**Product**
A ceiling-mounted, four-axis delta robot that picks goods from a conveyor and boxes them.

**Who needs it**
Packing plants that run their lines themselves and keep them in repair with their own fitters. Hand packing can't hold the pace over a shift.

**Work to be done**
- Carry 3 kg, gripper included.
- Cover a circle 800 mm across, with the tool face 900 to 1,100 mm below the mounting face.
- Make 100 picks a minute at 3 kg. Each goes out and back over 25 mm up, 300 mm across and 25 mm down.
- Turn the goods half a turn on each carry (inertia 0.005 kg m²).
- Return to a place within 0.5 mm.

**What it must fit**
- Cell frame: flanges up to 15 mm thick, with eight 9 mm holes in two rows 520 mm apart. In each row they lie 95 and 121 mm either side of the middle.
- Tool: ISO 9409-1-25-4-M4. Air to the tool through 6 mm hose.
- Separate control cabinet: 220 V, 4.55 kW of motors in all.
- Fixed body within a 1,000 mm circle, since robots hang in a row.
- At most 90 kg, for the plant's hoist.

**Upkeep and faults**
- Motors, arms and all wearing pieces are changed while the robot hangs.
- It restarts without being set up again after six months unplugged.
- The arms hold still when power fails.
- A runaway arm may spoil only pieces that can be changed in place.

**Surroundings**
Dry packing hall with cardboard dust. The cell has an interlocked guard.

**Making**
- 150 robots a year.
- The maker is a machine builder with its own machine shop. Its largest mill has 508 mm of cross travel.

# The design

**Reaching the rim of the circle**

The hardest place is the rim of the 800 mm circle at the lowest height, on the side away from one shoulder. I put the shoulder axes 138 mm from the centre and the platform's balls 57 mm from the tool axis. The far ball then lies 481 mm inward of its shoulder and 714 mm below it, a stretch of 861 mm. A 320 mm arm and a 680 mm rod reach it with the arm 78° down. A 240 mm arm would have to swing to 88°, and shoulders at 200 mm would take the 320 mm arm to 88° too. As chosen, the field takes 31° up to 78° down. I let a single arm go 34° up and 80° down; only all three together go on to 93°.

Each motor lies along its shoulder axis, to one side of its arm, so the three drives form a pinwheel. The farthest cover corner is 368 mm along the axis and 216 mm out, which makes a circle of about 855 mm.

For the fourth axis I weigh a telescopic shaft from the base against a motor on the platform. Over this field the shaft would have to change length by about 290 mm, with a spline and two universal joints wearing all the while. A 50 W motor with its 10:1 reducer adds 0.7 kg to the platform and needs one flexing cable. I take the motor and make the cable a plug-in wear part.

**Torque at the shoulders**

A pick gets 0.6 s: two moves of 0.25 s and 0.1 s of rest. The path is 350 mm, so the acceleration is 4 × 0.35 / 0.25² = 22 m/s² and the top speed 2.8 m/s. Load, platform and half the rods come to 4.8 kg, or 108 N.

At the lowest part of the rim the geometry magnifies this to about 220 N in one rod pair, weight included, on a lever of 292 mm: 64 N m. The motor's own rotor, seen through the gearing, is about 1 kg m² with the arm, and takes another 62 N m. That is 126 N m while moving and 115 N m as a root mean square over the cycle.

A 1.5 kW motor of 4.8 N m through 31:1 at 95 per cent gives 140 N m continuously and 400 N m at peak. A 1 kW motor gives 94 N m, too little. Top speed at the upper rim would need up to 560°/s; 31:1 gives 580°/s, and 40:1 would give only 450°/s.

The reducer is a bought planetary unit with a flange output. Its two preloaded angular contact bearings carry the arm alone. They are tilted most where a rod pair leans sideways, 400 mm in its 680 mm, and pushes on the arm's end: about 210 N × 0.59 × 320 mm = 40 N m. At the drive's peak this can reach 300 N m, which the supplier must confirm. Eleven M6 screws hold the arm by friction: 11 × 10 kN × 0.15 × 31.5 mm = 520 N m, above the peak.

The wrist needs 201 rad/s² × 0.0053 kg m² = 1.1 N m and 1,440°/s. It has 1.5 N m rated and 1,800°/s.

**Rods that come off by hand**

Each forearm is a pair of carbon tubes, 14 mm outside and 10 mm inside, with balls 95 mm apart. One tube buckles at π² × 100 GPa × 1,395 mm⁴ / 680² = 2,980 N. I estimate 1,210 N in the worst rod at the drives' peak.

Captive rod ends would need tools and wouldn't lean far enough. Open cups do both: they lean 41°, and the circle needs asin(400/680) = 36°. A spring near each end pulls the two cups onto their balls with 34 + 9.2 × 5 = 80 N. The cup opens across the rod, and its liner runs 2 mm past the ball's middle, so a pull along the rod doesn't wedge it off. The cup's thin rim carries that pull, at about 355 MPa by my estimate. 6061 yields at 240 MPa, so the sockets are 7075-T6.

**Castings, sheet and turned pieces**

Base, brackets and arms are hollow, ribbed shapes needed at 150 to 450 a year. That suits sand casting in A356, heat treated to T6, with draft on the walls and stock on the machined faces. The base is about 538 mm across its four lobes but 490 mm across the rim. With the lobes on the table's diagonals it passes the 508 mm mill.

The arm is an I-beam, about 50 mm deep where it leaves the hub and 26 mm at the elbow. Its 7.5 mm flanges are unbroken, and zigzag ribs stiffen it against twist. Each bracket hangs from the base on four M10 screws and two dowels, one in a slot so that the pair doesn't bind.

The ceiling plate is 15.88 mm aluminium, laser cut and drilled in a jig. An M8 × 45 bolt passes a 15 mm frame flange, the plate, washer and nut with nearly 6 mm over. The motor covers are laser-cut and bent 5052 sheet, welded. Studs, sockets, stop pins and the tool coupling are turned, the platform and motor adapters milled from plate, and the cup liners moulded in acetal. The wrist cap is printed in nylon, since 150 a year don't carry a mould.

**When something goes wrong**

Each shoulder motor has a 10 N m brake, 310 N m at the arm. Above the arm a hardened 14 mm pin meets a polyurethane buffer 2.5° past the upper limit. A stall at 400 N m puts about 5.1 kN on the pin. A hit at full speed takes the pin near its yield by my estimate; pin and buffer are then changed. That the bracket's casting stays whole is not shown: the pin's pressure in its socket has to be worked out before release.

**Cables, assembly and service**

The cabinet's cables end at a plate on the base's cone. Inside, every lead has slack for that plate to hang 150 mm out, and a power and an encoder cable run down through each bracket to the motor. The wrist cable and the 6 mm hose hang in a loop from the base, follow one arm and one rod, and are clamped at the platform. The cable has a plug at each end and is changed from below.

Each drive is built on the bench: reducer into bracket, adapter, motor, input clamp through a key hole, arm, stop pin. The three drives are bolted to the base from inside. Harness, covers, lid and ceiling plate follow, then the platform, rods and springs. An 8 mm gauge pin through each arm into its bracket sets its zero again after a change.

**Against the brief**

- Field: met by calculation, 800 mm from 900 to 1,100 mm down takes 31° up to 78° down, within 34° and 80°. Payload: the motors carry 3 kg, but it stays open until the arms' flanges are thickened.
- 100 picks a minute: to be tested. By calculation the rim takes 115 of 140 N m and up to 560 of 580°/s.
- Half turn per carry: met, 1.1 of 1.5 N m.
- 0.5 mm repeatability: to be tested. The reducer's 3 arcmin is 0.28 mm at the elbow, and at the rim one arm alone can turn that into about 0.5 mm if the load changes tooth flanks. That leaves nothing for the other arms and the rods, so the reducer must be bought with 1 arcmin at most, at a higher price; one arm's share then falls to about 0.17 mm.
- Frame: met, eight M8 bolts in rows 520 mm apart, 95 and 121 mm from the middle. Tool face: met, four M4 on a 25 mm circle. Air: met as far as an M5 port under the platform; the gripper brings its own hose from there. Motors: 3 × 1.5 + 0.05 = 4.55 kW at 220 V, met.
- Body: 855 of 1,000 mm, met. Mass: rated 75 kg; my sum of the groups is nearer 81 kg. Both pass 90 kg, and the first robot is to be weighed.
- Service while hanging: met for motors, reducers, arms, rods, wrist, flexing lines and battery. The lid and brackets need the robot taken down, because the ceiling plate has no hatch.
- Six months unplugged: 2.7 Ah / 0.2 mA = 13,500 h, or 18 months, met.
- Holding without power: met at the shoulders, 310 N m of brake against 4.8 kg × 9.81 × 0.32 m = 15 N m and the arm's own small weight. The wrist has no brake and can turn.
- Runaway arm: upwards, to be tested; by my estimate the pin and the buffer are spoilt first, but a full-speed hit of about 10 kN also puts up to 780 N m on the arm's screws and the reducer. The screws hold 520 N m, so the arm would slip; a softer buffer with more travel must bring the hit below that first. Downwards, missed: there is no pin, only the software limit and the drives' following error. Before any robot is released, each bracket needs a second pin, with a buffer on the arm, to catch it just past 93° down.
- Dust: gaskets close the covers, and the lid is bedded in sealant; to be tested.

Two more weak spots are mine. In the fastest 3 kg work I estimate 39 MPa of alternating stress in the arm, against an endurance limit of 40 to 45 MPa for cast skin. That is too close for an arm that would drop or throw the platform if it broke: its flanges must be thickened before any robot is released, and the added inertia will eat into the 25 N m the shoulder motors have in hand. The knots where the arm's ribs meet its flanges also rely on chills in the mould, so the first castings will be sectioned there. The cups are no crash fuse either: they stay on when the tool is driven into something, and the drives have to trip.

Four of these changes are not yet in the model: it still has the 3 arcmin reducer, the 7.5 mm arm flanges and the 18 mm upper buffer, and it lacks the second pin and its buffer.

design.py (build123d, millimetres) builds the pieces and their assembly, and ends with product, the parts list, where each made piece names the folder of its shop programs. Its other words: bodies: what moves as one, the first standing still; joins: how the copies of a body hold; joints: a tree, each at 0 in the pose drawn; stops: copies that meet at the end of a range; loops: pins that close a linkage; couples: gears, screws, belts and cables; cables: drawn only; order: each copy with the way it comes from, and how far; show: about six seconds of the product at work; stands: false if it is held, hung or bolted down; mounted: what a wall, door or bench holds; yearly: how many are made in a year; spec: the ratings, loads, sizes and flows of such a product; drives: what moves each axis; tools: tool points with their payload; unit: two parts of one bought reducer or screw; tolerances: datums, sizes and fits that matter, by piece. Part 1 of 3:

FILE: design.py
"""Ceiling-mounted four-axis delta picking robot: 800 mm, 3 kg."""
from math import acos, asin, atan2, cos, degrees, hypot, pi, radians, sin, sqrt, tan

from build123d import *


# ---------------------------------------------------------------- skeleton
LIMB_ANGLES = (0, 120, 240)     # front, right rear, left rear
SHOULDER_R = 138
ARM_L = 320
ROD_L = 680
ROD_GAP = 95                    # between the two balls of a pair
PLATFORM_R = 57
SHOULDER_RANGE = (-34, 93)      # software limits; the buffer meets the stop pin 2.5 degrees above the upper one
SHOULDER_RATIO, WRIST_RATIO = 31, 10
ROD_LEAN = asin((SHOULDER_R + ARM_L - PLATFORM_R) / ROD_L)
PLATFORM_Z = 86                 # the lower balls above the tool face
AXIS_Z = PLATFORM_Z + ROD_L * cos(ROD_LEAN)

# ---------------------------------------------------------------- screws
PITCH = {3: 0.5, 4: 0.7, 5: 0.8, 6: 1, 8: 1.25, 10: 1.5, 12: 1.75}
CLEAR = {3: 3.4, 4: 4.5, 5: 5.5, 6: 6.6, 8: 9, 10: 11, 12: 13.5}
WIDE = {4: 4.8, 5: 5.8}         # ISO 273 coarse, in cut and welded sheet
CAP_HEAD = {3: (5.5, 2.5), 4: (7, 3), 5: (8.5, 4), 6: (10, 5), 8: (13, 6), 10: (16, 8)}    # ISO 4762: head, key
BUTTON_HEAD = {3: (5.7, 1.65, 2), 4: (7.6, 2.2, 2.5), 5: (9.5, 2.75, 3)}                   # ISO 7380: head, height, key
SUNK_HEAD_D = 26.88             # ISO 10642 M12
LEAD_IN = 0.5
EDGE_BREAK, FINE_BREAK, CAST_EDGE_R = 0.5, 0.3, 1       # on the cut and the cast edges that a hand meets
DRAFT = 1.5

# ---------------------------------------------------------------- ceiling plate and base (z from the base's flat bottom)
PLATE_L, PLATE_W, PLATE_T = 585, 420, 15.88
PLATE_TURN = 30
CEILING_HOLES = [(x, s * y) for x in (-260, 260) for s in (-1, 1) for y in (95, 121)]
BASE_RISE = 175                 # flat bottom above the shoulder axes
BASE_R, BOTTOM_R = 245, 190
CONE_ANGLE = 42
CONE_H = (BASE_R - BOTTOM_R) * tan(radians(CONE_ANGLE))
RIM_H, LOBE_H = 99, 109
BOTTOM_BLEND, RIM_BLEND, LOBE_BLEND = 25, 5, 20
BASE_PARTING = CONE_H + 3       # the underside of the lobes
BASE_WALL, FLOOR_T = 8, 9
LOBE_ANGLES = [PLATE_TURN + 45 + 90 * k for k in range(4)]
LOBE_ROOT, LOBE_TIP, LOBE_HALF, LOBE_NOSE_R = 229, 286, 77, 70
LOBE_LEDGE = 224                # inside of the wall behind a lobe
FOOT_CHORD, FOOT_HALF = 233, 63     # the raised foot of a lobe
LOBE_BOLT_R, LOBE_THREAD = 252, 33
LOBE_RUN_OUT, PAD_RUN_OUT = BASE_R + 4, BOTTOM_R + 2    # inside these radii the edges of lobes and pads sink into the dish, and their chamfers end
RIB_T, RIB_H, RING_RIB_R = 7, 30, 48
RIB_ANGLES = [a + turn for a in LIMB_ANGLES for turn in (-90, -15)]
LID_T, LID_R, LID_SCREW_R = 1.9, 243, 237
LID_ANGLES = [a + turn for a in LOBE_ANGLES for turn in (-22, 22, 45)]
LID_THREAD = 10
SEAT_D, SEAT_Z = 22, 7.5        # spot faces under the bracket screws
WRIST_SOCKET, HOSE_UNION = (20, 1.5), (12, 1)       # threads and pitches in the bottom, where the flexing cable and hose are plugged in
OUTLETS = {WRIST_SOCKET: (0, 0), HOSE_UNION: (30, 8)}
SOCKET_THREAD, SOCKET_NOSE, SOCKET_BACK, BASE_PLUG_L, UNION_MOUTH = 17, (4, 13), 16, 30, 17
PANEL_ANGLE = 12
PANEL_L, PANEL_W, PANEL_T, PANEL_SINK, PANEL_WALL, PANEL_THREAD = 136, 56, 4.76, 9, 23, 8.5
PANEL_BREAK = 0.6               # on the edge of the plate's seat
WINDOW_L, WINDOW_W, WINDOW_R = 114, 45, 7
EARTH_AT, EARTH_SINK, EARTH_LEDGE = (2, -17), 5.5, (6.5, 15)    # the earth screw stands on a ledge in the window, just behind the connector plate
PANEL_SCREWS = [(x, y) for x in (-62, 62) for y in (-21, 21)]
# Square-flange receptacles (flange, screw pitch, barrel in front, barrel behind): VG 95234 shell 28 and MIL-DTL-26482 shell 16
POWER, SIGNAL = (50.8, 39.7, 44.5, 41.3), (31, 24.6, 25.4, 22.2)
RECEPTACLE_T, RECEPTACLE_BACK = 3.6, 16
AIR, BATTERY = 12, 18           # threads: M12x1 and M18x1
PANEL_PORTS = {POWER: (32, 0), SIGNAL: (-16, 0), AIR: (-47, -13), BATTERY: (-47, 11)}
RECEPTACLE_SCREWS = [(PANEL_PORTS[r][0] + sx * r[1] / 2, sy * r[1] / 2) for r in (POWER, SIGNAL) for sx in (-1, 1) for sy in (-1, 1)]
CELL_D, CELL_L, CELL_TOP, HOLDER_BACK = 14.5, 50.5, 10, 48      # IEC 60086 size AA

# ---------------------------------------------------------------- shoulder drive (x inward, y up, z from the arm's middle toward the motor)
BRACKET_Z0, BRACKET_CREASE, BRACKET_Z1 = 38, 80, 128
BRACKET_IN, BRACKET_OUT, BRACKET_CROWN, BRACKET_TOP_OUT = 86, -80, -88, -66
BRACKET_BOTTOM, BRACKET_CORNER, BRACKET_TAPER, BRACKET_EDGE_R = -88, 26, 7, 10
BRACKET_STOCK = 2.5                                         # on its machined faces
BRACKET_WALLS = (9, 7.5, 7)                                 # at the floor, the crease and the cover's face
BRACKET_ROOF, ROOF_HOLE_L, BRACKET_FLOOR = 154, 31, 52.5
ROOM_CORNER, ROOM_PEAK = 57, 9.5
REDUCER_SEAT, REDUCER_SEAT_D, REDUCER_SEAT_H = 51, 147, 18
BRACKET_SCREWS = [(x, z) for x in (-42, 42) for z in (62, 104)]
BRACKET_DOWELS = [(x, 83) for x in (-42, 42)]
BRACKET_DOWEL_D, DOWEL_DEPTH, DOWEL_GRIP, DOWEL_PLAY = 8, 12, 0.02, 0.03    # pressed into one piece, a slip fit in the other
DOWEL_SLOT = 9.5                # the outer dowel of each pair stands in a slot that points at the inner one
CABLE_WAY, CABLE_WAY_D = (0, 86), 54                                # the motor's plugs pass it
STOP_AT, STOP_D, STOP_REACH, STOP_HEAD, STOP_KEY = (-32, 83), 14, 42, 7, 6
STOP_SINK, STOP_PLAY, STOP_TAIL, STOP_BOSS_D, STOP_BOSS_Z = 40, 0.04, 13, 26, 92    # the socket takes the pin's bending, an M8 tail keeps it in
STOP_L = STOP_REACH + STOP_SINK
ZERO_AT, ZERO_D, ZERO_DEPTH = (-66, 0), 8, 9    # a gauge pin through the arm into the bracket sets the arm level for mastering
COVER_HALF, COVER_TOP, COVER_BOTTOM, COVER_FACET = 70, 154, -70, 17
COVER_PEAK, COVER_CROWN_R, FLANGE_CROWN = 15, 560, 8    # the outer side: a shallow peak, rolled round
COVER_END, COVER_EDGE_R = 368, 1.5
COVER_T, COVER_BEND_R, FLANGE_T = 2.28, 3, 3.42
GASKET_T, GASKET_GAP, SPACER_D = 2.4, 1.6, 8            # foam, squeezed a third down to its spacers
COVER_SCREWS = [(x, y) for x in (-COVER_HALF, COVER_HALF) for y in (COVER_BOTTOM, COVER_TOP)]
FLANGE_IN, FLANGE_OUT, FLANGE_TOP, FLANGE_BOTTOM, FLANGE_CORNER = 83, -78, 171, -85, 20
COVER_THREAD = 13
COVER_Z0 = BRACKET_Z1 + GASKET_GAP + FLANGE_T
COVER_L = COVER_END - COVER_T - COVER_Z0
# Planetary reducer, size 110. Its output has the pin, bore and four M6 of ISO 9409-1-63-4-M6, and seven more M6 on the same circle
OUTPUT_Z, OUTPUT_D, OUTPUT_BORE, OUTPUT_PCD = 30, 80, 40, 63
OUTPUT_PIN_ANGLE, OUTPUT_PIN_D = 180, 6
OUTPUT_ANGLES = [OUTPUT_PIN_ANGLE + a for a in (45, 67.5, 90, 112.5, 135, 180, 225, 247.5, 270, 292.5, 315)]
REDUCER_PILOT, REDUCER_FLANGE_D, REDUCER_FLANGE_T, REDUCER_PCD = 110, 145, 8, 135
REDUCER_ANGLES = [22.5 + 45 * k for k in range(8)]
REDUCER_L, REDUCER_REAR_PILOT, REDUCER_REAR_PCD = 96, 70, 97
CLAMP_X, CLAMP_Z = 18, 113
# Motor adapter and 130 frame servo motor
ADAPTER_L, ADAPTER_NECK, ADAPTER_NECK_L, ADAPTER_NECK_R = 38, 112, 24, 30
ADAPTER_GRIP, ADAPTER_RECESS, KEY_HOLE_THREAD = 20, 7, 13
GROOVE_D, GROOVE_W, GROOVE_DEPTH = 80, 2.8, 1.5
MOTOR_FRAME, MOTOR_CORNER_D, MOTOR_PILOT, MOTOR_PCD, MOTOR_FLANGE_T = 130, 165, 110, 145, 12
MOTOR_SHAFT_D, MOTOR_SHAFT_L = 22, 55
MOTOR_SOCKETS = {23: (70, 105), 17: (60, 183)}      # thread: height, place; power and encoder
DIAGONALS = (45, 135, 225, 315)
ADAPTER_Z = OUTPUT_Z + REDUCER_L
MOTOR_Z = ADAPTER_Z + ADAPTER_L

# ---------------------------------------------------------------- upper arm (as the drive; it points to -x)
HUB_D, HUB_FACE_D, HUB_Z0 = 80, 78.8, -21
HUB_RECESS_D, HUB_RECESS_Z, HUB_SCREW_Z, HUB_COUNTERBORE, HUB_SPIGOT_L = 42, 0, 1, 11, 4
BEAM_W, BEAM_ROOT, BEAM_TIP, BEAM_FLANGE, BEAM_WEB = 36, 54, 24, 7.5, 6
BEAM_POCKET, POCKET_R, BEAM_EDGE_R, ARM_BLEND = (126, 282), 4, 2, 2.5
FLARE_PLACE, FLARE_END, FLARE_R = 44, (16, 42), 30              # the top flange sweeps up into the hub
BRACE_PLACES, BRACE_T, BRACE_SLOPE = (160, 208, 251), 8, 38     # ribs that zigzag between the flanges, against twist
EYE_AT, EYE_D, EYE_BORE, EYE_W = (-308, 28), 36, 27, 44
BAR_D, BAR_L, BAR_TAPER = 19, 58, 0.4
BEAM_DROP = 10      # the beam leaves the hub below its axis, which gives the buffer room on top of the unbroken flange
BEAM_L, BEAM_ANGLE = hypot(EYE_AT[0], EYE_AT[1] + BEAM_DROP), degrees(atan2(EYE_AT[1] + BEAM_DROP, EYE_AT[0]))
CLIP_PLACES, CLIP_THREAD = BRACE_PLACES[:2], 9.5
# The buffer stands on a saddle, where the beam is widened toward the bracket; the saddle runs out in a ramp
PAD_PLACE, PAD_L, PAD_W, PAD_H = 81, 30, 26, 18
SADDLE_Z, SADDLE_RAMP, SADDLE_BLEND = 26, (96, 122), 20

# ---------------------------------------------------------------- ball joints and forearms
BALL_D, NECK_D, NECK_COVE, COLLAR_D, COLLAR_Z, COLLAR_FLATS, COLLAR_RIM = 14, 7, 2.75, 13, 12.5, 11, 2
PILOT_D, PILOT_L, PILOT_PLAY = 8.5, 5, 0.01            # a ground pilot in a reamed seat places the ball
STUD_TAIL, STUD_RELIEF, STUD_THREAD = 22, 2.65, 24     # M8
STUD_REACH = (ROD_GAP - BAR_L) / 2
HEAD_D, CUP_D, MOUTH, MOUTH_L, PIP_D = 20, 15.875, 2, 13, 5
SOCKET_NECK_D, SOCKET_COVE, SOCKET_TAPER_Z, SOCKET_L = 10, 6, 26, 60
TUBE_D, TUBE_BORE = 14, 10
# Each rod is bonded in a jig: two master balls set it to ROD_L within 0.05, and a bar on the mouth faces turns both cups the same way. Epoxy fills the gap at the tube's ends
TUBE_GAP = 0.5
SPIGOT_D, SPIGOT_L, SOCKET_BORE, SOCKET_BORE_L = 9.8, 25, 6, 40
PIVOT_Z, PIVOT_FLATS, PIVOT_FLAT_L = 35, 13, 16
BUSH_D, BUSH_L, BUSH_BORE, BUSH_FLANGE_D, BUSH_FLANGE_T, BUSH_PLAY, BUSH_THREAD = 5.5, 4, 4, 9.5, 0.75, 0.1, 5
WIRE_D, EYE_WRAP, HOLDER_HALF, HOLDER_LEG, HOLDER_BEND_R, HOLDER_REACH = 1.6, 280, 8.2, 7, 2.5, 24
EYE_R = (BUSH_D + WIRE_D) / 2 - 0.02        # the eye grips its bush
SPRING_D, SPRING_WIRE, SPRING_HOOK_D, SPRING_STRETCH = 13, 2, 11, 5
SPRING_COILS, SPRING_BODY = 11.5, 28
SPRING_L = ROD_GAP - 2 * HOLDER_REACH
LINE_D = 6                                  # wrist cable, and the air hose beside it
TIE_PLACES, HOSE_TIE_PLACE = (170, 310, 420, 450), 590      # from the elbow; the cable leaves the rod at the pair of ties, the hose stays on it longer
LINE_TURN, LINE_LEAD = -140, 1440           # the lines wind a little round the rod, on the side away from its twin

# ---------------------------------------------------------------- platform and wrist (z from the plane of the balls)
DECK_T, DECK_BAR_W, DECK_WAIST_R = 12, 14, 70
WRIST_TURN, GEAR_TURN = 105, -55            # motor and cap; reducer
WRIST_FRAME, WRIST_PILOT, WRIST_PCD, WRIST_NEST, WRIST_NEST_R = 40, 30, 46, 42, 3.5     # 40 frame servo motor
WRIST_SCREW_ANGLES = (45, 225)
GEAR_CORNER_D, GEAR_PCD, GEAR_LENGTHS = 46, 39, (20, 19, 11)
GEAR_SCREW_Z = -3.2
GEAR_SHAFT_D, GEAR_SHAFT_L, KEY_W, KEY_TOP = 12, 23, 4, 7.7
CAP_FLATS, CAP_TOP_FLATS, CAP_H, CAP_WALL, CAP_EDGE_R = 60, 50, 96, 2, 5
CAP_SCREW_R, CAP_SCREW_ANGLES = 26, (90, 180, 270)
TONGUE_W, TONGUE_END = 24, 63               # the rear flank carries the lines' clamp, between two rod pairs and out of their sweep
LINE_CLAMP_R, LINE_CLAMP_L, LINE_H = 58, 10, 7
PLUG_Y, PLUG_Z, PLUG_D, PLUG_L = -5, DECK_T / 2 + LINE_H, 11, 16    # the motor's plug points at the clamp
AIR_R, AIR_ANGLE, AIR_OUTLET_H = 38, 203, 16
COUPLING_D, COUPLING_L, COUPLING_TURN = 35, 29, 45
WRIST_ZERO_R, WRIST_ZERO_D = 45, 4          # a gauge from this hole to the tool face's pin hole masters the wrist
SLIT_W, SLIT_DEPTH, SLIT_SAW_D, SLIT_SAW_X = 1.2, 19, 50, 12    # a saw cut in the hub only
RELIEF_Z, RELIEF_END = -18, -4              # a cross cut parts the jaws from the tool flange, which stays whole
COUPLING_SCREW_X, COUPLING_SCREW_Z, COUPLING_SEAT, COUPLING_SEAT_D = 11.5, (-5, -13), 10, 7.5
TOOL_D, TOOL_L, TOOL_PCD, TOOL_RECESS, TOOL_RECESS_L, TOOL_PIN_D, TOOL_THREAD = 31.5, 5, 25, 16, 4, 4, 6    # ISO 9409-1-25-4-M4
TOOL_DRILLED = 7.8                          # the core holes of its threads end short of the cross cut
COUPLING_Z = COUPLING_L - PLATFORM_Z

UP = (Align.CENTER, Align.CENTER, Align.MIN)
DOWN = (Align.CENTER, Align.CENTER, Align.MAX)


# ================================================================ sketches and helpers
def polar(r, angle):
    return r * cos(radians(angle)), r * sin(radians(angle))


def ring(d, angles):
    return [polar(d / 2, a) for a in angles]


def level(z):
    return Plane.XY.offset(z)


def half_section(points, rounds=()):
    """A profile of (radius, z) to revolve about z; rounds are (corner, radius)."""
    with BuildSketch(Plane.XZ) as section:
        with BuildLine():
            Polyline(*points, close=True)
        make_face()
        for corner, r in rounds:
            fillet(section.vertices().sort_by_distance((*points[corner], 0))[0], r)
    return section.sketch


def outline(points, radii=0):
    """A polygon, with one corner radius or one for each corner."""
    with BuildSketch() as shape:
        with BuildLine():
            Polyline(*points, close=True)
        make_face()
        for point, r in zip(points, radii if isinstance(radii, (list, tuple)) else [radii] * len(points)):
            if r:
                fillet(shape.vertices().sort_by_distance((*point, 0))[0], r)
    return shape.sketch


def belt(circles):
    """The taut outline round circles (x, y, radius), given anticlockwise."""
    normals = [degrees(atan2(b[1] - a[1], b[0] - a[0]) - acos((a[2] - b[2]) / hypot(b[0] - a[0], b[1] - a[1])))
               for a, b in zip(circles, circles[1:] + circles[:1])]
    with BuildSketch() as shape:
        with BuildLine():
            for k, (x, y, r) in enumerate(circles):
                arc = CenterArc((x, y), r, normals[k - 1], (normals[k] - normals[k - 1]) % 360)
                nx, ny, nr = circles[(k + 1) % len(circles)]
                Line(arc @ 1, Vector(nx, ny) + Vector(*polar(nr, normals[k])))
        make_face()
    return shape.sketch


def cornered_square(side, corner_d):
    with BuildSketch() as shape:
        Rectangle(side, side)
        Circle(corner_d / 2, mode=Mode.INTERSECT)
    return shape.sketch


def bore(d, depth, lead=LEAD_IN, point=False):
    """The room of a hole that runs down from z = 0, with a chamfered mouth."""
    entry = [(d / 2 + lead, 0), (d / 2, -lead)] if lead else [(d / 2, 0)]
    with BuildPart() as hole:
        revolve(half_section([(0, 0), *entry, (d / 2, -depth), (0, -depth - (0.182 * d if point else 0))]), Axis.Z)
    return hole.part


def slot(length, width, depth):
    """The room of a slot along y that runs down from z = 0, with a chamfered mouth."""
    with BuildPart() as room:
        with BuildSketch():
            SlotOverall(length + 2 * LEAD_IN, width + 2 * LEAD_IN, rotation=90)
        extrude(amount=-LEAD_IN, taper=45)
        with BuildSketch():
            SlotOverall(length, width, rotation=90)
        extrude(amount=-depth)
    return room.part


def edges_at(part, z):
    return part.edges().filter_by(lambda edge: all(abs((edge @ t).Z - z) < 0.01 for t in (0, 0.5, 1)))


def edge_room(shape, side, run_out=0):
    """What a chamfer takes off the outline shape(inset) of a face at z = 0, outside the radius run_out; the metal lies on that side of the face."""
    depth = 2 * EDGE_BREAK
    with BuildPart() as room:
        extrude(shape(-depth), amount=depth, dir=(0, 0, side))
        loft([shape(EDGE_BREAK), level(side * depth) * shape(-EDGE_BREAK)], ruled=True, mode=Mode.SUBTRACT)
        if run_out:
            Hole(run_out)
    return room.part


def mouth(d, size=EDGE_BREAK):
    """The chamfer of a hole that runs down from z = 0."""
    with BuildPart() as room:
        revolve(half_section([(0, 0), (d / 2 + size, 0), (d / 2 - size, -2 * size), (0, -2 * size)]), Axis.Z)
    return room.part


def tap_drill(d):
    return round(d - PITCH[d] + 0.01, 1)


def drilled_depth(d, depth):
    return depth + 3 * PITCH[d]


def tapped(d, depth, drilled=None):
    """The room of a blind tapped hole that runs down from z = 0."""
    core, floor = tap_drill(d) / 2, drilled or drilled_depth(d, depth)
    with BuildPart() as hole:
        revolve(half_section([(0, 0), (d / 2, 0), (d / 2, -depth), (core, -depth), (core, -floor), (0, -floor - 0.364 * core)]), Axis.Z)
    return hole.part


def stud_hole():
    """The room for a ball stud, down from z = 0 to the middle of its bar: a reamed seat, the thread, the core hole."""
    r, core, seat = PILOT_D / 2, tap_drill(8) / 2, PILOT_L + 1
    with BuildPart() as hole:
        revolve(half_section([(0, 0), (r + LEAD_IN, 0), (r, -LEAD_IN), (r, -seat), (4, -seat - 0.1), (4, -STUD_THREAD), (core, -STUD_THREAD), (core, -BAR_L / 2), (0, -BAR_L / 2)]), Axis.Z)
    return hole.part


def make_sleeve(bore_d, outer_d, z0, z1):
    with BuildPart() as sleeve:
        with BuildSketch(level(z0)):
            Circle(outer_d / 2)
            Circle(bore_d / 2, mode=Mode.SUBTRACT)
        extrude(amount=z1 - z0)
    return sleeve.part


# ================================================================ ceiling plate and base
PANEL = Rot(0, 0, PANEL_ANGLE) * Location(Plane(((BASE_R + BOTTOM_R) / 2, 0, CONE_H / 2), (0, -1, 0), (sin(radians(CONE_ANGLE)), 0, -cos(radians(CONE_ANGLE)))))
LOBE_BOLTS = ring(2 * LOBE_BOLT_R, [a - PLATE_TURN for a in LOBE_ANGLES])


def under_base(points):
    """Places (x, z) of a bracket's top, for all three drives, in the base's plan."""
    return [tuple(Vector(z, x - SHOULDER_R).rotate(Axis.Z, a))[:2] for a in LIMB_ANGLES for x, z in points]


def make_ceiling_plate():
    with BuildPart() as plate:
        with BuildSketch():
            RectangleRounded(PLATE_L, PLATE_W, 2)
            with Locations(*CEILING_HOLES):
                Circle(CLEAR[8] / 2, mode=Mode.SUBTRACT)
        extrude(amount=PLATE_T)
        chamfer([edge for face in plate.faces().filter_by(Axis.Z) for edge in face.outer_wire().edges()], EDGE_BREAK)
        with Locations(*[(x, y, PLATE_T) for x, y in LOBE_BOLTS]):
            CounterSinkHole(CLEAR[12] / 2, SUNK_HEAD_D / 2, counter_sink_angle=90)
    return plate.part


def pad_outline(inset, r):
    """The plan of the pad on which the front bracket seats."""
    inner, outer = BRACKET_IN - SHOULDER_R - inset, BRACKET_TOP_OUT - SHOULDER_R + inset
    z0, z1 = BRACKET_Z0 + inset, BRACKET_Z1 - inset
    return outline([(z0, outer), (z1, outer), (z1, inner), (z0, inner)], r)


def base_room():
    """The hollow of the base, with its ribs and bosses left out."""
    lean, slope = tan(radians(DRAFT)), tan(radians(CONE_ANGLE))
    top = LOBE_H + 10
    floor_r = BOTTOM_R + (FLOOR_T - BASE_WALL / cos(radians(CONE_ANGLE))) / slope
    wall_r = BASE_R - BASE_WALL - 2
    knee = FLOOR_T + (wall_r - floor_r) * slope
    with BuildPart() as room:
        revolve(half_section([(0, FLOOR_T), (floor_r, FLOOR_T), (wall_r, knee), (wall_r + (top - knee) * lean, top), (0, top)], [(1, 10), (2, 10)]), Axis.Z)
        with BuildPart(mode=Mode.PRIVATE) as pocket:
            extrude(level(FLOOR_T) * pad_outline(BASE_WALL, 10), amount=CONE_H, taper=-DRAFT)
            fillet(pocket.edges().group_by(Axis.Z)[0], 4)
        for a in LIMB_ANGLES:
            add(pocket.part, rotation=(0, 0, a))
        split(bisect_by=Plane(PANEL).offset(-PANEL_WALL), keep=Keep.BOTTOM)
        for a in LOBE_ANGLES:
            split(bisect_by=Plane((*polar(LOBE_LEDGE, a), RIM_H), z_dir=(*polar(1, a), -lean)), keep=Keep.BOTTOM)
        with Locations(*[(x, y, top) for x, y in ring(2 * LID_SCREW_R, LID_ANGLES)]):
            Cone(9, 6.5, top - CONE_H / 2, align=DOWN, mode=Mode.SUBTRACT)
        rib = [(-RIB_T / 2 - 5, 0), (RIB_T / 2 + 5, 0), (RIB_T / 2 + 5, FLOOR_T), (RIB_T / 2 + 0.4, FLOOR_T), (RIB_T / 2 - 0.4, RIB_H),
               (0.4 - RIB_T / 2, RIB_H), (-RIB_T / 2 - 0.4, FLOOR_T), (-RIB_T / 2 - 5, FLOOR_T)]
        for a in RIB_ANGLES:
            extrude(Rot(0, 0, a) * (Plane.YZ.offset(RING_RIB_R) * outline(rib, [0, 0, 0, 4, 2, 2, 4, 0])), amount=BASE_R, dir=(*polar(1, a), 0), mode=Mode.SUBTRACT)
        revolve(half_section([(RING_RIB_R + x, z + (z > FLOOR_T) * 2) for x, z in rib], [(3, 4), (4, 2), (5, 2), (6, 4)]), Axis.Z, mode=Mode.SUBTRACT)
    return room.part


def lobe_outline(inset=0):
    with BuildSketch() as shape:
        add(outline([(LOBE_ROOT, -LOBE_HALF), (LOBE_TIP, 0), (LOBE_ROOT, LOBE_HALF)], [3, LOBE_NOSE_R, 3]))
        if inset:
            offset(amount=-inset)
    return shape.sketch


def rim_outline():
    with BuildSketch() as rim:
        Circle(BASE_R)
        for a in LOBE_ANGLES:
            add(lobe_outline(), rotation=a)
        fillet([v for v in rim.vertices() if abs(hypot(v.X, v.Y) - BASE_R) < 0.01], LOBE_BLEND)
    return rim.sketch


def pad_face(inset):
    """The front bracket's pad where it meets the bracket, drawn in by its draft."""
    inset += CONE_H * tan(radians(1))
    return pad_outline(inset - 0.5, 4 - inset)


def base_skin(stock):
    """The outside of the base as cast, with stock on its bottom, rim and feet; it parts under the lobes."""
    flat_r = BOTTOM_R - BOTTOM_BLEND * tan(radians(CONE_ANGLE / 2))
    with BuildPart() as skin:
        revolve(half_section([(0, 0), (BOTTOM_R, 0), (BASE_R, CONE_H), (BASE_R, BASE_PARTING), (0, BASE_PARTING)], [(1, BOTTOM_BLEND), (2, RIM_BLEND)]), Axis.Z)
        extrude(level(BASE_PARTING) * rim_outline(), amount=LOBE_H + stock - BASE_PARTING, dir=(0, 0, 1), taper=1)
        with BuildSketch(level(LOBE_H + stock)):
            Circle(LOBE_TIP)
            for a in LOBE_ANGLES:
                add(foot_outline(stock), rotation=a, mode=Mode.SUBTRACT)
        extrude(amount=RIM_H - LOBE_H, mode=Mode.SUBTRACT)
        if stock:
            revolve(half_section([(0, 1), (flat_r + 1.5, 1), (flat_r + 0.5, -stock), (0, -stock)]), Axis.Z)
        for a in LIMB_ANGLES:
            extrude(Rot(0, 0, a) * (level(CONE_H) * pad_outline(-0.5, 4)), amount=CONE_H + stock, dir=(0, 0, -1), taper=1)
    return skin.part


def foot_outline(stock):
    """What stays raised above the rim at the lobe on +x."""
    chord, half = FOOT_CHORD - stock, FOOT_HALF + stock
    return outline([(chord, -half), (LOBE_TIP, -half), (LOBE_TIP, half), (chord, half)], [3, 0, 0, 3])


def panel_seat_outline():
    with BuildSketch() as shape:
        RectangleRounded(PANEL_L + 2, PANEL_W + 2, 7)
    return shape.sketch


def window_outline():
    """The window behind the connector plate, less the ledge for the earth screw."""
    (x, y), (tip, root), l, w = EARTH_AT, EARTH_LEDGE, WINDOW_L / 2, WINDOW_W / 2
    return outline([(-l, -w), (x - root, -w), (x - tip, y + tip), (x + tip, y + tip), (x + root, -w), (l, -w), (l, w), (-l, w)], WINDOW_R)


def rim_edges(skin):
    """The outer edge of the rim's top, from foot to foot."""
    feet = [foot_outline(0.1).face().rotate(Axis.Z, a) for a in LOBE_ANGLES]
    return [edge for edge in edges_at(skin, RIM_H) if not any(foot.is_inside(edge @ 0.5 - (0, 0, RIM_H)) for foot in feet)]


def make_base():
    with BuildPart() as base:
        add(base_skin(0))
        chamfer(rim_edges(base) + edges_at(base, LOBE_H), EDGE_BREAK)
        for shape, run_out, z, angles in ((lobe_outline, LOBE_RUN_OUT, BASE_PARTING, LOBE_ANGLES), (pad_face, PAD_RUN_OUT, 0, LIMB_ANGLES)):
            with Locations(*[Pos(0, 0, z) * Rot(0, 0, a) for a in angles]):
                add(edge_room(shape, 1, run_out), mode=Mode.SUBTRACT)
        add(base_room(), mode=Mode.SUBTRACT)
        with Locations(*[(x, y, LOBE_H) for x, y in ring(2 * LOBE_BOLT_R, LOBE_ANGLES)]):
            Cylinder(12 / 2, LOBE_THREAD, align=DOWN, mode=Mode.SUBTRACT)
            Cylinder(tap_drill(12) / 2, LOBE_H - CONE_H, align=DOWN, mode=Mode.SUBTRACT)
            with Locations(Pos(0, 0, BASE_PARTING - LOBE_H) * Rot(180, 0, 0)):
                add(mouth(tap_drill(12), FINE_BREAK), mode=Mode.SUBTRACT)
        with Locations(*[(x, y, RIM_H) for x, y in ring(2 * LID_SCREW_R, LID_ANGLES)]):
            add(tapped(4, LID_THREAD), mode=Mode.SUBTRACT)
        with Locations(*[(x, y, SEAT_Z) for x, y in under_base(BRACKET_SCREWS)]):
            Cylinder(SEAT_D / 2, RIB_H, align=UP, mode=Mode.SUBTRACT)
            Cylinder(CLEAR[10] / 2, SEAT_Z, align=DOWN, mode=Mode.SUBTRACT)
        with Locations(*[Pos(x, y) * Rot(180, 0, 0) for x, y in under_base(BRACKET_DOWELS[1:])]):
            add(bore(BRACKET_DOWEL_D + DOWEL_PLAY, FLOOR_T + 1), mode=Mode.SUBTRACT)
        with Locations(*[Pos(x, y) * Rot(0, 0, a) * Rot(180, 0, 0) for (x, y), a in zip(under_base(BRACKET_DOWELS[:1]), LIMB_ANGLES)]):
            add(slot(DOWEL_SLOT, BRACKET_DOWEL_D + DOWEL_PLAY, FLOOR_T + 2), mode=Mode.SUBTRACT)
        with Locations(*[Pos(x, y) * Rot(180, 0, 0) for x, y in under_base([CABLE_WAY])]):
            add(bore(CABLE_WAY_D, FLOOR_T + 1, EDGE_BREAK), mode=Mode.SUBTRACT)
        for (thread, _), place in OUTLETS.items():
            with Locations(place):
                Cylinder(thread / 2, FLOOR_T + 1, align=UP, mode=Mode.SUBTRACT)
        seat = Plane(PANEL).offset(-PANEL_SINK)
        extrude(seat * panel_seat_outline(), amount=2 * PANEL_SINK, mode=Mode.SUBTRACT)
        chamfer(base.edges(Select.NEW), PANEL_BREAK)
        with BuildSketch(seat):
            RectangleRounded(WINDOW_L, WINDOW_W, WINDOW_R)
        extrude(amount=-EARTH_SINK, mode=Mode.SUBTRACT)
        extrude(seat * window_outline(), amount=PANEL_WALL - PANEL_SINK + 1, dir=-seat.z_dir, mode=Mode.SUBTRACT)
        with Locations(seat.location * Pos(EARTH_AT)):
            Cylinder(5 / 2, PANEL_WALL - PANEL_SINK + 1, align=DOWN, mode=Mode.SUBTRACT)
        with Locations(*[seat.location * Pos(x, y) for x, y in PANEL_SCREWS]):
            add(tapped(4, PANEL_THREAD), mode=Mode.SUBTRACT)
    return base.part


def lid_outline():
    with BuildSketch() as shape:
        Circle(LID_R)
        Rectangle(2 * FOOT_CHORD - 3, 2 * FOOT_CHORD - 3, rotation=LOBE_ANGLES[0], mode=Mode.INTERSECT)
        with Locations(*ring(2 * LID_SCREW_R, LID_ANGLES)):
            Circle(WIDE[4] / 2, mode=Mode.SUBTRACT)
    return shape.sketch


def make_base_lid():
    with BuildPart() as lid:
        extrude(lid_outline(), amount=LID_T)
        chamfer([edge for face in lid.faces().filter_by(Axis.Z) for edge in face.outer_wire().edges()], FINE_BREAK)
    return lid.part


def panel_outline():
    with BuildSketch() as shape:
        RectangleRounded(PANEL_L, PANEL_W, 6)
        with Locations(*PANEL_SCREWS):
            Circle(WIDE[4] / 2, mode=Mode.SUBTRACT)
        for port, d in ((POWER, POWER[3]), (SIGNAL, SIGNAL[3]), (AIR, AIR)):
            with Locations(PANEL_PORTS[port]):
                Circle(d / 2 + 0.3, mode=Mode.SUBTRACT)
    return shape.sketch


def make_connector_plate():
    with BuildPart() as plate:
        extrude(panel_outline(), amount=PANEL_T)
        with Locations(*RECEPTACLE_SCREWS):
            Hole(3 / 2)
        with Locations(PANEL_PORTS[BATTERY]):
            Hole(BATTERY / 2)
    return plate.part


# ================================================================ drive bracket and motor cover
def crowned_outline(inner, outer, crown, bottom, top, corner, knee=None):
    """Flat on the inner side and crowned on the outer. The top corners are round too, or square with a facet down to the knee."""
    low, high = bottom + corner, knee[1] if knee else top - corner
    with BuildSketch() as shape:
        with BuildLine():
            ThreePointArc((outer, high), (crown, (low + high) / 2), (outer, low))
            RadiusArc((outer, low), (outer + corner, bottom), -corner)
            Line((outer + corner, bottom), (inner - corner, bottom))
            RadiusArc((inner - corner, bottom), (inner, low), -corner)
            if knee:
                Polyline((inner, low), (inner, top), (knee[0], top), (outer, high))
            else:
                Line((inner, low), (inner, high))
                RadiusArc((inner, high), (inner - corner, top), -corner)
                Line((inner - corner, top), (outer + corner, top))
                RadiusArc((outer + corner, top), (outer, high), -corner)
        make_face()
    return shape.sketch


def bracket_outline(inset, top):
    outer, shoulder = BRACKET_OUT + inset, BRACKET_TOP_OUT + inset / 4
    knee = (outer + (shoulder - outer) * (top - COVER_TOP) / (BASE_RISE - COVER_TOP), COVER_TOP)
    return crowned_outline(BRACKET_IN - inset, outer, BRACKET_CROWN + inset, BRACKET_BOTTOM + inset, top, BRACKET_CORNER, knee)


def cover_face(inset):
    """The outline of the bracket's face under the cover, carried on past its top."""
    facet, past = atan2(BRACKET_TOP_OUT - BRACKET_OUT, BASE_RISE - COVER_TOP), 2 * BRACKET_STOCK
    knee = (BRACKET_TOP_OUT + past * tan(facet) + inset / cos(facet), COVER_TOP - inset * tan(facet / 2))
    return crowned_outline(BRACKET_IN - inset, BRACKET_OUT + inset, BRACKET_CROWN + inset, BRACKET_BOTTOM + inset, BASE_RISE + past, BRACKET_CORNER - inset, knee)


def bracket_inset(z):
    """How far the outside has drawn in from the cover's face: by its draft up to the crease, then by the taper."""
    return tan(radians(1)) * (BRACKET_Z1 - max(z, BRACKET_CREASE)) + BRACKET_TAPER * max(BRACKET_CREASE - z, 0) / (BRACKET_CREASE - BRACKET_Z0)


def bracket_skin(stock):
    """The outside of the bracket as cast, with stock on both ends and the top; it parts at the cover's face."""
    top_draft = tan(radians(1)) * bool(stock)
    with BuildPart() as skin:
        loft([level(z) * bracket_outline(bracket_inset(z), BASE_RISE + stock + (z - BRACKET_Z0) * top_draft) for z in (BRACKET_Z0 - BRACKET_STOCK, BRACKET_CREASE, BRACKET_Z1 + stock)], ruled=True)
        fillet(skin.edges().group_by(Axis.Z)[0].sort_by(Axis.Y)[:-1], BRACKET_EDGE_R)
        if not stock:
            split(bisect_by=level(BRACKET_Z0))
    return skin.part


def room_section(z, wall):
    """The hollow follows the outside at the wall's distance; its corners stay full for the cover's screws."""
    inset, roof = bracket_inset(z) + wall, BRACKET_ROOF - tan(radians(DRAFT)) * (BRACKET_Z1 - z)
    inner, outer, bottom = BRACKET_IN - inset, BRACKET_OUT + inset, BRACKET_BOTTOM + inset
    peak = (outer - ROOM_PEAK, (BRACKET_BOTTOM + BRACKET_CORNER + COVER_TOP) / 2)
    return level(z) * outline([(outer, bottom), (inner, bottom), (inner, roof), (outer, roof), peak], [ROOM_CORNER - inset] * 4 + [COVER_CROWN_R])


def bracket_room(stock):
    with BuildPart() as room:
        loft([room_section(z, wall) for z, wall in zip((BRACKET_FLOOR, BRACKET_CREASE, BRACKET_Z1 + stock), BRACKET_WALLS)], ruled=True)
        fillet(room.edges().group_by(Axis.Z)[0], 4)
        r = STOP_BOSS_D / 2
        with BuildPart(mode=Mode.PRIVATE) as boss:
            revolve(half_section([(0, 0), (r + 5, 0), (r + 5, BRACKET_FLOOR), (r + 1.2, BRACKET_FLOOR), (r, STOP_BOSS_Z), (0, STOP_BOSS_Z)], [(3, 2.5)]), Axis.Z)
        with Locations(STOP_AT):
            add(boss.part, mode=Mode.SUBTRACT)
    return room.part


def make_drive_bracket():
    with BuildPart() as bracket:
        add(bracket_skin(0))
        chamfer(bracket.faces().sort_by(Axis.Y)[-1].edges(), EDGE_BREAK)
        with Locations((0, 0, BRACKET_Z1)):
            add(edge_room(cover_face, -1), mode=Mode.SUBTRACT)
        add(bracket_room(0), mode=Mode.SUBTRACT)
        with Locations((0, 0, REDUCER_SEAT)):
            Cylinder(REDUCER_SEAT_D / 2, REDUCER_SEAT_H, align=UP, mode=Mode.SUBTRACT)
            add(bore(REDUCER_PILOT, REDUCER_SEAT - BRACKET_Z0), mode=Mode.SUBTRACT)
            with Locations(*ring(REDUCER_PCD, REDUCER_ANGLES)):
                Cylinder(5 / 2, REDUCER_SEAT - BRACKET_Z0, align=DOWN, mode=Mode.SUBTRACT)
        with Locations(Pos(0, 0, BRACKET_Z0) * Rot(180, 0, 0)):
            add(mouth(REDUCER_PILOT), mode=Mode.SUBTRACT)
            with Locations(*ring(REDUCER_PCD, REDUCER_ANGLES)):
                add(mouth(5, FINE_BREAK), mode=Mode.SUBTRACT)
        with Locations(Pos(*STOP_AT, BRACKET_Z0) * Rot(180, 0, 0)):
            add(bore(STOP_D, STOP_SINK), mode=Mode.SUBTRACT)
            Cylinder(8 / 2, STOP_BOSS_Z - BRACKET_Z0, align=DOWN, mode=Mode.SUBTRACT)
        with Locations(Pos(*ZERO_AT, BRACKET_Z0) * Rot(180, 0, 0)):
            add(bore(ZERO_D, ZERO_DEPTH, point=True), mode=Mode.SUBTRACT)
        with Locations(*[(x, y, BRACKET_Z1) for x, y in COVER_SCREWS]):
            add(tapped(5, COVER_THREAD), mode=Mode.SUBTRACT)
        top = [Pos(x, BASE_RISE, z) * Rot(-90, 0, 0) for x, z in (*BRACKET_SCREWS, *BRACKET_DOWELS, CABLE_WAY)]
        with Locations(*top[:4]):
            Cylinder(10 / 2, ROOF_HOLE_L, align=DOWN, mode=Mode.SUBTRACT)
        with Locations(*top[4:6]):
            add(bore(BRACKET_DOWEL_D - DOWEL_GRIP, DOWEL_DEPTH + 2, point=True), mode=Mode.SUBTRACT)
        with Locations(top[6]):
            add(bore(CABLE_WAY_D, ROOF_HOLE_L, EDGE_BREAK), mode=Mode.SUBTRACT)
    return bracket.part


def cover_outline(inset=0):
    """The cover's section, inset from its outer skin: eight sides, the outer one crowned."""
    x, low, high, c = COVER_HALF, COVER_BOTTOM, COVER_TOP, COVER_FACET
    corners = [(-x, low + c), (c - x, low), (x - c, low), (x, low + c), (x, high - c), (x - c, high), (c - x, high), (-x, high - c), (-x - COVER_PEAK, (low + high) / 2)]
    with BuildSketch() as shape:
        add(outline(corners, [COVER_BEND_R + COVER_T] * 8 + [COVER_CROWN_R]))
        if inset:
            offset(amount=-inset)
    return shape.sketch


def make_cover_half(side):
    """The cover's shell is bent in two halves, which are welded along its top and bottom."""
    with BuildPart() as half:
        with BuildSketch():
            add(cover_outline())
            add(cover_outline(COVER_T), mode=Mode.SUBTRACT)
            split(bisect_by=Plane.YZ, keep=Keep.TOP if side > 0 else Keep.BOTTOM)
        extrude(amount=COVER_L)
    return half.part


def make_cover_inner_half():
    return make_cover_half(1)


def make_cover_outer_half():
    return make_cover_half(-1)


def make_cover_end():
    with BuildPart() as end:
        extrude(cover_outline(), amount=COVER_T)
        fillet(end.edges().group_by(Axis.Z)[-1], COVER_EDGE_R)
    return end.part


def flange_outline():
    with BuildSketch() as shape:
        add(crowned_outline(FLANGE_IN, FLANGE_OUT, FLANGE_OUT - FLANGE_CROWN, FLANGE_BOTTOM, FLANGE_TOP, FLANGE_CORNER))
        add(cover_outline(COVER_T), mode=Mode.SUBTRACT)
        with Locations(*COVER_SCREWS):
            Circle(WIDE[5] / 2, mode=Mode.SUBTRACT)
    return shape.sketch


def make_cover_flange():
    with BuildPart() as flange:
        extrude(flange_outline(), amount=FLANGE_T)
    return flange.part


def gasket_outline():
    with BuildSketch() as shape:
        add(crowned_outline(FLANGE_IN - 0.3, FLANGE_OUT + 0.3, FLANGE_OUT - FLANGE_CROWN + 0.3, FLANGE_BOTTOM + 0.3, FLANGE_TOP - 0.3, FLANGE_CORNER))
        add(cover_outline(), mode=Mode.SUBTRACT)
        with Locations(*COVER_SCREWS):
            Circle(SPACER_D / 2, mode=Mode.SUBTRACT)
    return shape.sketch


def make_cover_gasket():
    with BuildPart() as gasket:     # drawn at its free thickness
        extrude(gasket_outline(), amount=GASKET_T)
    return gasket.part


KEY_HOLE = Pos(CLAMP_X, -ADAPTER_NECK / 2, CLAMP_Z - REDUCER_L) * Rot(90, 0, 0)


def make_motor_adapter():
    with BuildPart() as adapter:
        with BuildSketch():
            RectangleRounded(ADAPTER_NECK, ADAPTER_NECK, ADAPTER_NECK_R)
        extrude(amount=ADAPTER_NECK_L)
        extrude(level(ADAPTER_NECK_L) * cornered_square(MOTOR_FRAME, MOTOR_CORNER_D), amount=ADAPTER_L - ADAPTER_NECK_L)
        with Locations((0, 0, ADAPTER_L)):
            add(bore(MOTOR_PILOT, ADAPTER_RECESS), mode=Mode.SUBTRACT)
        with Locations(Rot(180, 0, 0)):
            add(bore(REDUCER_REAR_PILOT, ADAPTER_L), mode=Mode.SUBTRACT)
        add(make_sleeve(GROOVE_D - GROOVE_W, GROOVE_D + GROOVE_W, 0, GROOVE_DEPTH), mode=Mode.SUBTRACT)
        with Locations(*[(x, y, ADAPTER_L) for x, y in ring(REDUCER_REAR_PCD, DIAGONALS)]):
            CounterBoreHole(CLEAR[6] / 2, 11 / 2, ADAPTER_L - ADAPTER_GRIP)
        with Locations(*ring(MOTOR_PCD, DIAGONALS)):
            Hole(8 / 2)
        with Locations(KEY_HOLE):       # way for the key to the reducer's clamp, shut by an M10 plug
            Cylinder(tap_drill(10) / 2, ADAPTER_NECK / 2, align=DOWN, mode=Mode.SUBTRACT)
            Cylinder(10 / 2, KEY_HOLE_THREAD, align=DOWN, mode=Mode.SUBTRACT)
    return adapter.part


def threaded_tail(z0, z1):
    """An M8 tail behind a shoulder at z0, with its relief and its chamfer."""
    return [(3.1, z0), (3.1, z0 + STUD_RELIEF), (4, z0 + STUD_RELIEF), (4, z1 - 0.9), (3.1, z1)]


STOP_R, STOP_GROOVE_W, STOP_GROOVE_DEPTH, STOP_KEY_DEPTH = (STOP_D - STOP_PLAY) / 2, 1.5, 0.5, 5


def make_stop_pin():
    """Solid, its tip at z = 0. It is screwed in from the arm's side, and changed after a hit at full speed."""
    root = STOP_R - STOP_GROOVE_DEPTH
    with BuildPart() as pin:
        revolve(half_section([(0, 0), (STOP_R - 1, 0), (STOP_R, 1), (STOP_R, STOP_HEAD), (root, STOP_HEAD), (root, STOP_HEAD + STOP_GROOVE_W), (STOP_R, STOP_HEAD + STOP_GROOVE_W),
                              (STOP_R, STOP_L - 1), (STOP_R - 1, STOP_L), *threaded_tail(STOP_L, STOP_L + STOP_TAIL), (0, STOP_L + STOP_TAIL)]), Axis.Z)
        extrude(key_socket(0, STOP_KEY), amount=STOP_KEY_DEPTH, mode=Mode.SUBTRACT)
        with Locations(Rot(180, 0, 0)):
            add(bore(STOP_KEY, STOP_KEY_DEPTH + 2, lead=0, point=True), mode=Mode.SUBTRACT)
    return pin.part


# ================================================================ upper arm
BEAM = Pos(0, -BEAM_DROP) * Rot(0, 0, BEAM_ANGLE)
FLANGE_SLOPE = degrees(atan2(BEAM_ROOT - BEAM_TIP, 2 * BEAM_L))


def beam_half(along):
    return (BEAM_ROOT + (BEAM_TIP - BEAM_ROOT) * along / BEAM_L) / 2


def beam_pockets():
    """The outlines of the pockets between the beam's flanges and its ribs, along +x."""
    run, half = 1 / tan(radians(BRACE_SLOPE)), BRACE_T / 2 / sin(radians(BRACE_SLOPE))
    walls = [(BEAM_POCKET[0], 0, 0), *[(s, (-1) ** k * run, half) for k, s in enumerate(BRACE_PLACES)], (BEAM_POCKET[1], 0, 0)]

    def corner(wall, face, side):
        s = wall[0] + face * wall[2] + side * wall[1] * (beam_half(wall[0]) - BEAM_FLANGE)
        return s, side * (beam_half(s) - BEAM_FLANGE)

    return [outline([corner(a, 1, -1), corner(b, -1, -1), corner(b, -1, 1), corner(a, 1, 1)], POCKET_R) for a, b in zip(walls, walls[1:])]

def arm_casting(stock=0):
    """The arm as cast, with stock on the hub's output face and the bar's ends; it parts at z = 0."""
    root, rise = FLARE_END
    beam = BEAM * outline([(root, -rise), (FLARE_PLACE, -beam_half(FLARE_PLACE)), (BEAM_L, -beam_half(BEAM_L)), (BEAM_L, beam_half(BEAM_L)), (0, beam_half(0)), (0, -rise)], [0, FLARE_R, 0, 0, 0, 0])
    plan = outline([(-1, -BEAM_W / 2), (BEAM_L + 1, -BEAM_W / 2), (BEAM_L + 1, BEAM_W / 2), (SADDLE_RAMP[1], BEAM_W / 2), (SADDLE_RAMP[0], SADDLE_Z), (-1, SADDLE_Z)],
                   [0, 0, 0, SADDLE_BLEND, SADDLE_BLEND, 0])
    head = belt([(*EYE_AT, EYE_D / 2), (-ARM_L, 0, BAR_D / 2 - 1)])
    with BuildPart() as casting:
        extrude(beam, amount=OUTPUT_Z, both=True, taper=DRAFT)
        extrude(BEAM * (Plane.XZ * plan), amount=BEAM_ROOT, both=True, mode=Mode.INTERSECT)
        fillet([edge for edge in casting.edges() if min(abs(v.Z) for v in edge.vertices()) > 1 and abs((edge % 0.5).X) > 0.5], BEAM_EDGE_R)
        with BuildPart():
            extrude(head, amount=EYE_W / 2, both=True, taper=DRAFT)
            fillet(edges().filter_by(lambda edge: abs(abs(edge.center().Z) - EYE_W / 2) < 0.01), CAST_EDGE_R)
        fillet(casting.edges(Select.NEW), ARM_BLEND)
        with Locations((-ARM_L, 0), Pos(-ARM_L, 0) * Rot(180, 0, 0)):
            Cone(BAR_D / 2 + BAR_TAPER, BAR_D / 2 - BAR_TAPER, BAR_L / 2 + stock, align=UP)
        hub_top = OUTPUT_Z + (HUB_SPIGOT_L + stock if stock else 0)
        revolve(half_section([(0, HUB_Z0), (HUB_D / 2 - 0.4, HUB_Z0), (HUB_D / 2, 0), (HUB_FACE_D / 2, hub_top), (0, hub_top)]), Axis.Z)
        fillet(casting.edges(Select.NEW), ARM_BLEND)
        revolve(half_section([(0, HUB_RECESS_Z), (HUB_RECESS_D / 2 - 0.5, HUB_RECESS_Z), (HUB_RECESS_D / 2, HUB_Z0), (0, HUB_Z0)], [(1, 4)]), Axis.Z, mode=Mode.SUBTRACT)
        for pocket in beam_pockets():
            with BuildPart(mode=Mode.PRIVATE) as hollow:
                extrude(BEAM * (level(BEAM_WEB / 2) * pocket), amount=BEAM_W / 2, taper=-2)
                fillet(hollow.edges().group_by(Axis.Z)[0], 3)
            add(hollow.part, mode=Mode.SUBTRACT)
            add(hollow.part.mirror(Plane.XY), mode=Mode.SUBTRACT)
        with Locations(EYE_AT, Pos(*EYE_AT) * Rot(180, 0, 0)):
            Cone(EYE_BORE / 2 - 0.7, EYE_BORE / 2, EYE_W / 2, align=UP, mode=Mode.SUBTRACT)
        sides = [face for face in casting.faces().filter_by(Plane.XY) if round(abs(face.center().Z), 2) in (BEAM_W / 2, EYE_W / 2)]
        fillet([edge for face in sides for rim in face.inner_wires() for edge in rim.edges()] + edges_at(casting, HUB_Z0), CAST_EDGE_R)
    return casting.part


HUB_SPIGOT_D = OUTPUT_BORE - 0.07       # its play takes up the scatter of the dowel's place
ELBOW_SEATS = [Pos(-ARM_L, 0, BAR_L / 2), Pos(-ARM_L, 0, -BAR_L / 2) * Rot(180, 0, 0)]
CLIP_SEATS = [BEAM * Pos(s, 0, -BEAM_W / 2) * Rot(180, 0, 0) for s in CLIP_PLACES]
PAD_SEAT = BEAM * Pos(PAD_PLACE, -beam_half(PAD_PLACE)) * Rot(0, 0, FLANGE_SLOPE) * Rot(90 - DRAFT, 0, 0) * Pos(0, PAD_W / 2)


def make_upper_arm():
    with BuildPart() as arm:
        add(arm_casting())
        chamfer([edge for z in (OUTPUT_Z, BAR_L / 2, -BAR_L / 2) for edge in edges_at(arm, z)], EDGE_BREAK)
        with BuildSketch(level(OUTPUT_Z)):
            Circle(HUB_SPIGOT_D / 2)
        extrude(amount=HUB_SPIGOT_L)
        chamfer(arm.edges().filter_by_position(Axis.Z, OUTPUT_Z + HUB_SPIGOT_L, OUTPUT_Z + HUB_SPIGOT_L + 0.1), LEAD_IN)
        with Locations(*[Pos(x, y, HUB_Z0) * Rot(180, 0, 0) for x, y in ring(OUTPUT_PCD, OUTPUT_ANGLES)]):
            CounterBoreHole(CLEAR[6] / 2, HUB_COUNTERBORE / 2, HUB_SCREW_Z - HUB_Z0)
            add(mouth(HUB_COUNTERBORE, FINE_BREAK), mode=Mode.SUBTRACT)
        with Locations((*polar(OUTPUT_PCD / 2, OUTPUT_PIN_ANGLE), OUTPUT_Z)):
            add(bore(OUTPUT_PIN_D - DOWEL_GRIP, DOWEL_DEPTH, point=True), mode=Mode.SUBTRACT)
        with Locations(*ELBOW_SEATS):
            add(stud_hole(), mode=Mode.SUBTRACT)
        with Locations((*ZERO_AT, SADDLE_Z)):
            add(bore(ZERO_D, SADDLE_Z - HUB_Z0), mode=Mode.SUBTRACT)
        with Locations(Pos(*ZERO_AT, -BEAM_W / 2) * Rot(180, 0, 0)):
            add(mouth(ZERO_D), mode=Mode.SUBTRACT)
        with Locations(*CLIP_SEATS):
            add(tapped(4, CLIP_THREAD), mode=Mode.SUBTRACT)
    return arm.part


# ================================================================ ball joints and forearms
def cove(ball_d, neck_d, r):
    """The round groove behind a ball: its centre's radius, its distance from the ball's centre, and its own radius."""
    return neck_d / 2 + r, sqrt((ball_d / 2 + r) ** 2 - (neck_d / 2 + r) ** 2), r


def flank_angle(groove, end):
    """The slope, in radians from the axis, of the cone that leaves a cove tangentially and ends at (radius, z)."""
    out, along = end[0] - groove[0], end[1] - groove[1]
    return atan2(out, along) + asin(groove[2] / hypot(out, along))


def ball_section(ball_d, groove, shank):
    """A ball at the origin, its cove, a cone, and the shank's points (radius, z) that follow along +z."""
    r, (centre, along, size), slope = ball_d / 2, groove, flank_angle(groove, shank[0])
    touch = (centre * r / (r + size), along * r / (r + size))
    end = (centre - size * cos(slope), along + size * sin(slope))
    with BuildSketch(Plane.XZ) as section:
        with BuildLine():
            ThreePointArc((0, -r), (r, 0), touch)
            ThreePointArc(touch, (centre - size, along), end)
            Polyline(end, *shank, (0, shank[-1][1]), (0, -r))
        make_face()
    return section.sketch


STUD_GROOVE, SOCKET_GROOVE = cove(BALL_D, NECK_D, NECK_COVE), cove(HEAD_D, SOCKET_NECK_D, SOCKET_COVE)
PILOT_R, PILOT_END = (PILOT_D - PILOT_PLAY) / 2, STUD_REACH + PILOT_L
STUD_SHANK = [(COLLAR_D / 2, COLLAR_Z), (COLLAR_D / 2, STUD_REACH), (PILOT_R, STUD_REACH), (PILOT_R, PILOT_END), *threaded_tail(PILOT_END, STUD_REACH + STUD_TAIL)]
SOCKET_SHANK = [(TUBE_D / 2, SOCKET_TAPER_Z), (TUBE_D / 2, SOCKET_L), (SPIGOT_D / 2, SOCKET_L), (SPIGOT_D / 2, SOCKET_L + SPIGOT_L - 1), (SPIGOT_D / 2 - 0.6, SOCKET_L + SPIGOT_L)]


def make_ball_stud():
    """Ball centre at the origin, the threaded tail along z. It is hardened through, and drawn to 16 N m on a full round seat, with thread lock."""
    with BuildPart() as stud:
        revolve(ball_section(BALL_D, STUD_GROOVE, STUD_SHANK), Axis.Z)
        with Locations(*[(0, s * (COLLAR_FLATS / 2 + 2), STUD_REACH - COLLAR_RIM) for s in (-1, 1)]):    # spanner flats
            Box(COLLAR_D, 4, STUD_REACH - COLLAR_RIM - STUD_GROOVE[1], align=DOWN, mode=Mode.SUBTRACT)
    return stud.part


def make_socket():
    """Ball centre at the origin, the rod along z; the cup opens to +x."""
    with BuildPart() as socket:
        revolve(ball_section(HEAD_D, SOCKET_GROOVE, SOCKET_SHANK), Axis.Z)
        with Locations((0, 0, SOCKET_L + SPIGOT_L)):
            add(bore(SOCKET_BORE, SOCKET_BORE_L, lead=0, point=True), mode=Mode.SUBTRACT)
        with Locations((MOUTH, 0, MOUTH_L)):
            Box(HEAD_D, 2 * HEAD_D, 2 * HEAD_D, align=(Align.MIN, Align.CENTER, Align.MAX), mode=Mode.SUBTRACT)
        with BuildSketch():
            with BuildLine():
                CenterArc((0, 0), CUP_D / 2, 90, 90)
                Polyline((0, CUP_D / 2), (MOUTH + 1, CUP_D / 2), (MOUTH + 1, 0), (-CUP_D / 2, 0))
            make_face()
        revolve(axis=Axis.X, mode=Mode.SUBTRACT)
        Cylinder(PIP_D / 2, 2 * HEAD_D, rotation=(0, 90, 0), mode=Mode.SUBTRACT)
        with BuildSketch(Plane.YZ):
            with Locations(*[(s * (PIVOT_FLATS + 6.35) / 2, PIVOT_Z) for s in (-1, 1)]):
                SlotOverall(PIVOT_FLAT_L, 6.35, rotation=90)
        extrude(amount=TUBE_D, both=True, mode=Mode.SUBTRACT)
        with Locations((0, 0, PIVOT_Z)):
            Cylinder(3 / 2, 2 * TUBE_D, rotation=(90, 0, 0), mode=Mode.SUBTRACT)
    return socket.part


def make_liner():
    """Opens to +z. Its lip runs on straight past the ball's equator, so that a load along the rod can't wedge it off.
    Its pip is pressed into the back of the socket, where a punch can push it out."""
    outer, inner, pip, vent = CUP_D / 2 - 0.02, BALL_D / 2 + 0.03, PIP_D / 2 + 0.045, 1.2
    with BuildPart() as liner:
        with BuildSketch(Plane.XZ):
            with BuildLine():
                RadiusArc((outer, 0), (pip, -sqrt(outer ** 2 - pip ** 2)), outer)
                Polyline((pip, -sqrt(outer ** 2 - pip ** 2)), (pip, 0.8 - HEAD_D / 2), (pip - 0.4, 0.4 - HEAD_D / 2), (vent, 0.4 - HEAD_D / 2), (vent, -sqrt(inner ** 2 - vent ** 2)))
                RadiusArc((vent, -sqrt(inner ** 2 - vent ** 2)), (inner, 0), -inner)
                Polyline((inner, 0), (inner, MOUTH - 0.3), (inner + 0.2, MOUTH), (outer, MOUTH), (outer, 0))
            make_face()
        revolve(axis=Axis.Z)
    return liner.part


def make_forearm_tube():
    return make_sleeve(TUBE_BORE, TUBE_D, SOCKET_L + TUBE_GAP, ROD_L - SOCKET_L - TUBE_GAP)


def make_holder_bush():
    """A bought polymer bush that turns with the holder; its flange lies between the wire and the socket."""
    inner, outer, rim = BUSH_BORE / 2 + 0.02, BUSH_D / 2, BUSH_FLANGE_D / 2
    with BuildPart() as bush:
        revolve(half_section([(inner, 0), (rim, 0), (rim, BUSH_FLANGE_T), (outer, BUSH_FLANGE_T), (outer, BUSH_L - 0.3), (outer - 0.2, BUSH_L), (inner, BUSH_L)]), Axis.Z)
    return bush.part


def make_bush_screw():
    """A bought shoulder screw; the shoulder seats on z = 0."""
    r, neck, (head, height, key) = BUSH_BORE / 2 - 0.01, BUSH_L + 2 * BUSH_PLAY, (7, 2.5, 2)
    with BuildPart() as screw:
        revolve(half_section([*shank(3, BUSH_THREAD), (3 / 2, 0), (r, 0), (r, neck), (head / 2, neck), (head / 2, neck + height - 0.5), (head / 2 - 0.5, neck + height), (0, neck + height)]), Axis.Z)
        extrude(key_socket(neck + height, key), amount=-1.6, mode=Mode.SUBTRACT)
    return screw.part


HOLDER_TILT = degrees(asin(EYE_R / HOLDER_REACH))
HOLDER_RUN = sqrt(HOLDER_REACH ** 2 - EYE_R ** 2) - HOLDER_BEND_R - HOLDER_LEG
HOLDER_KINK = degrees(atan2(HOLDER_HALF - HOLDER_BEND_R, HOLDER_RUN))
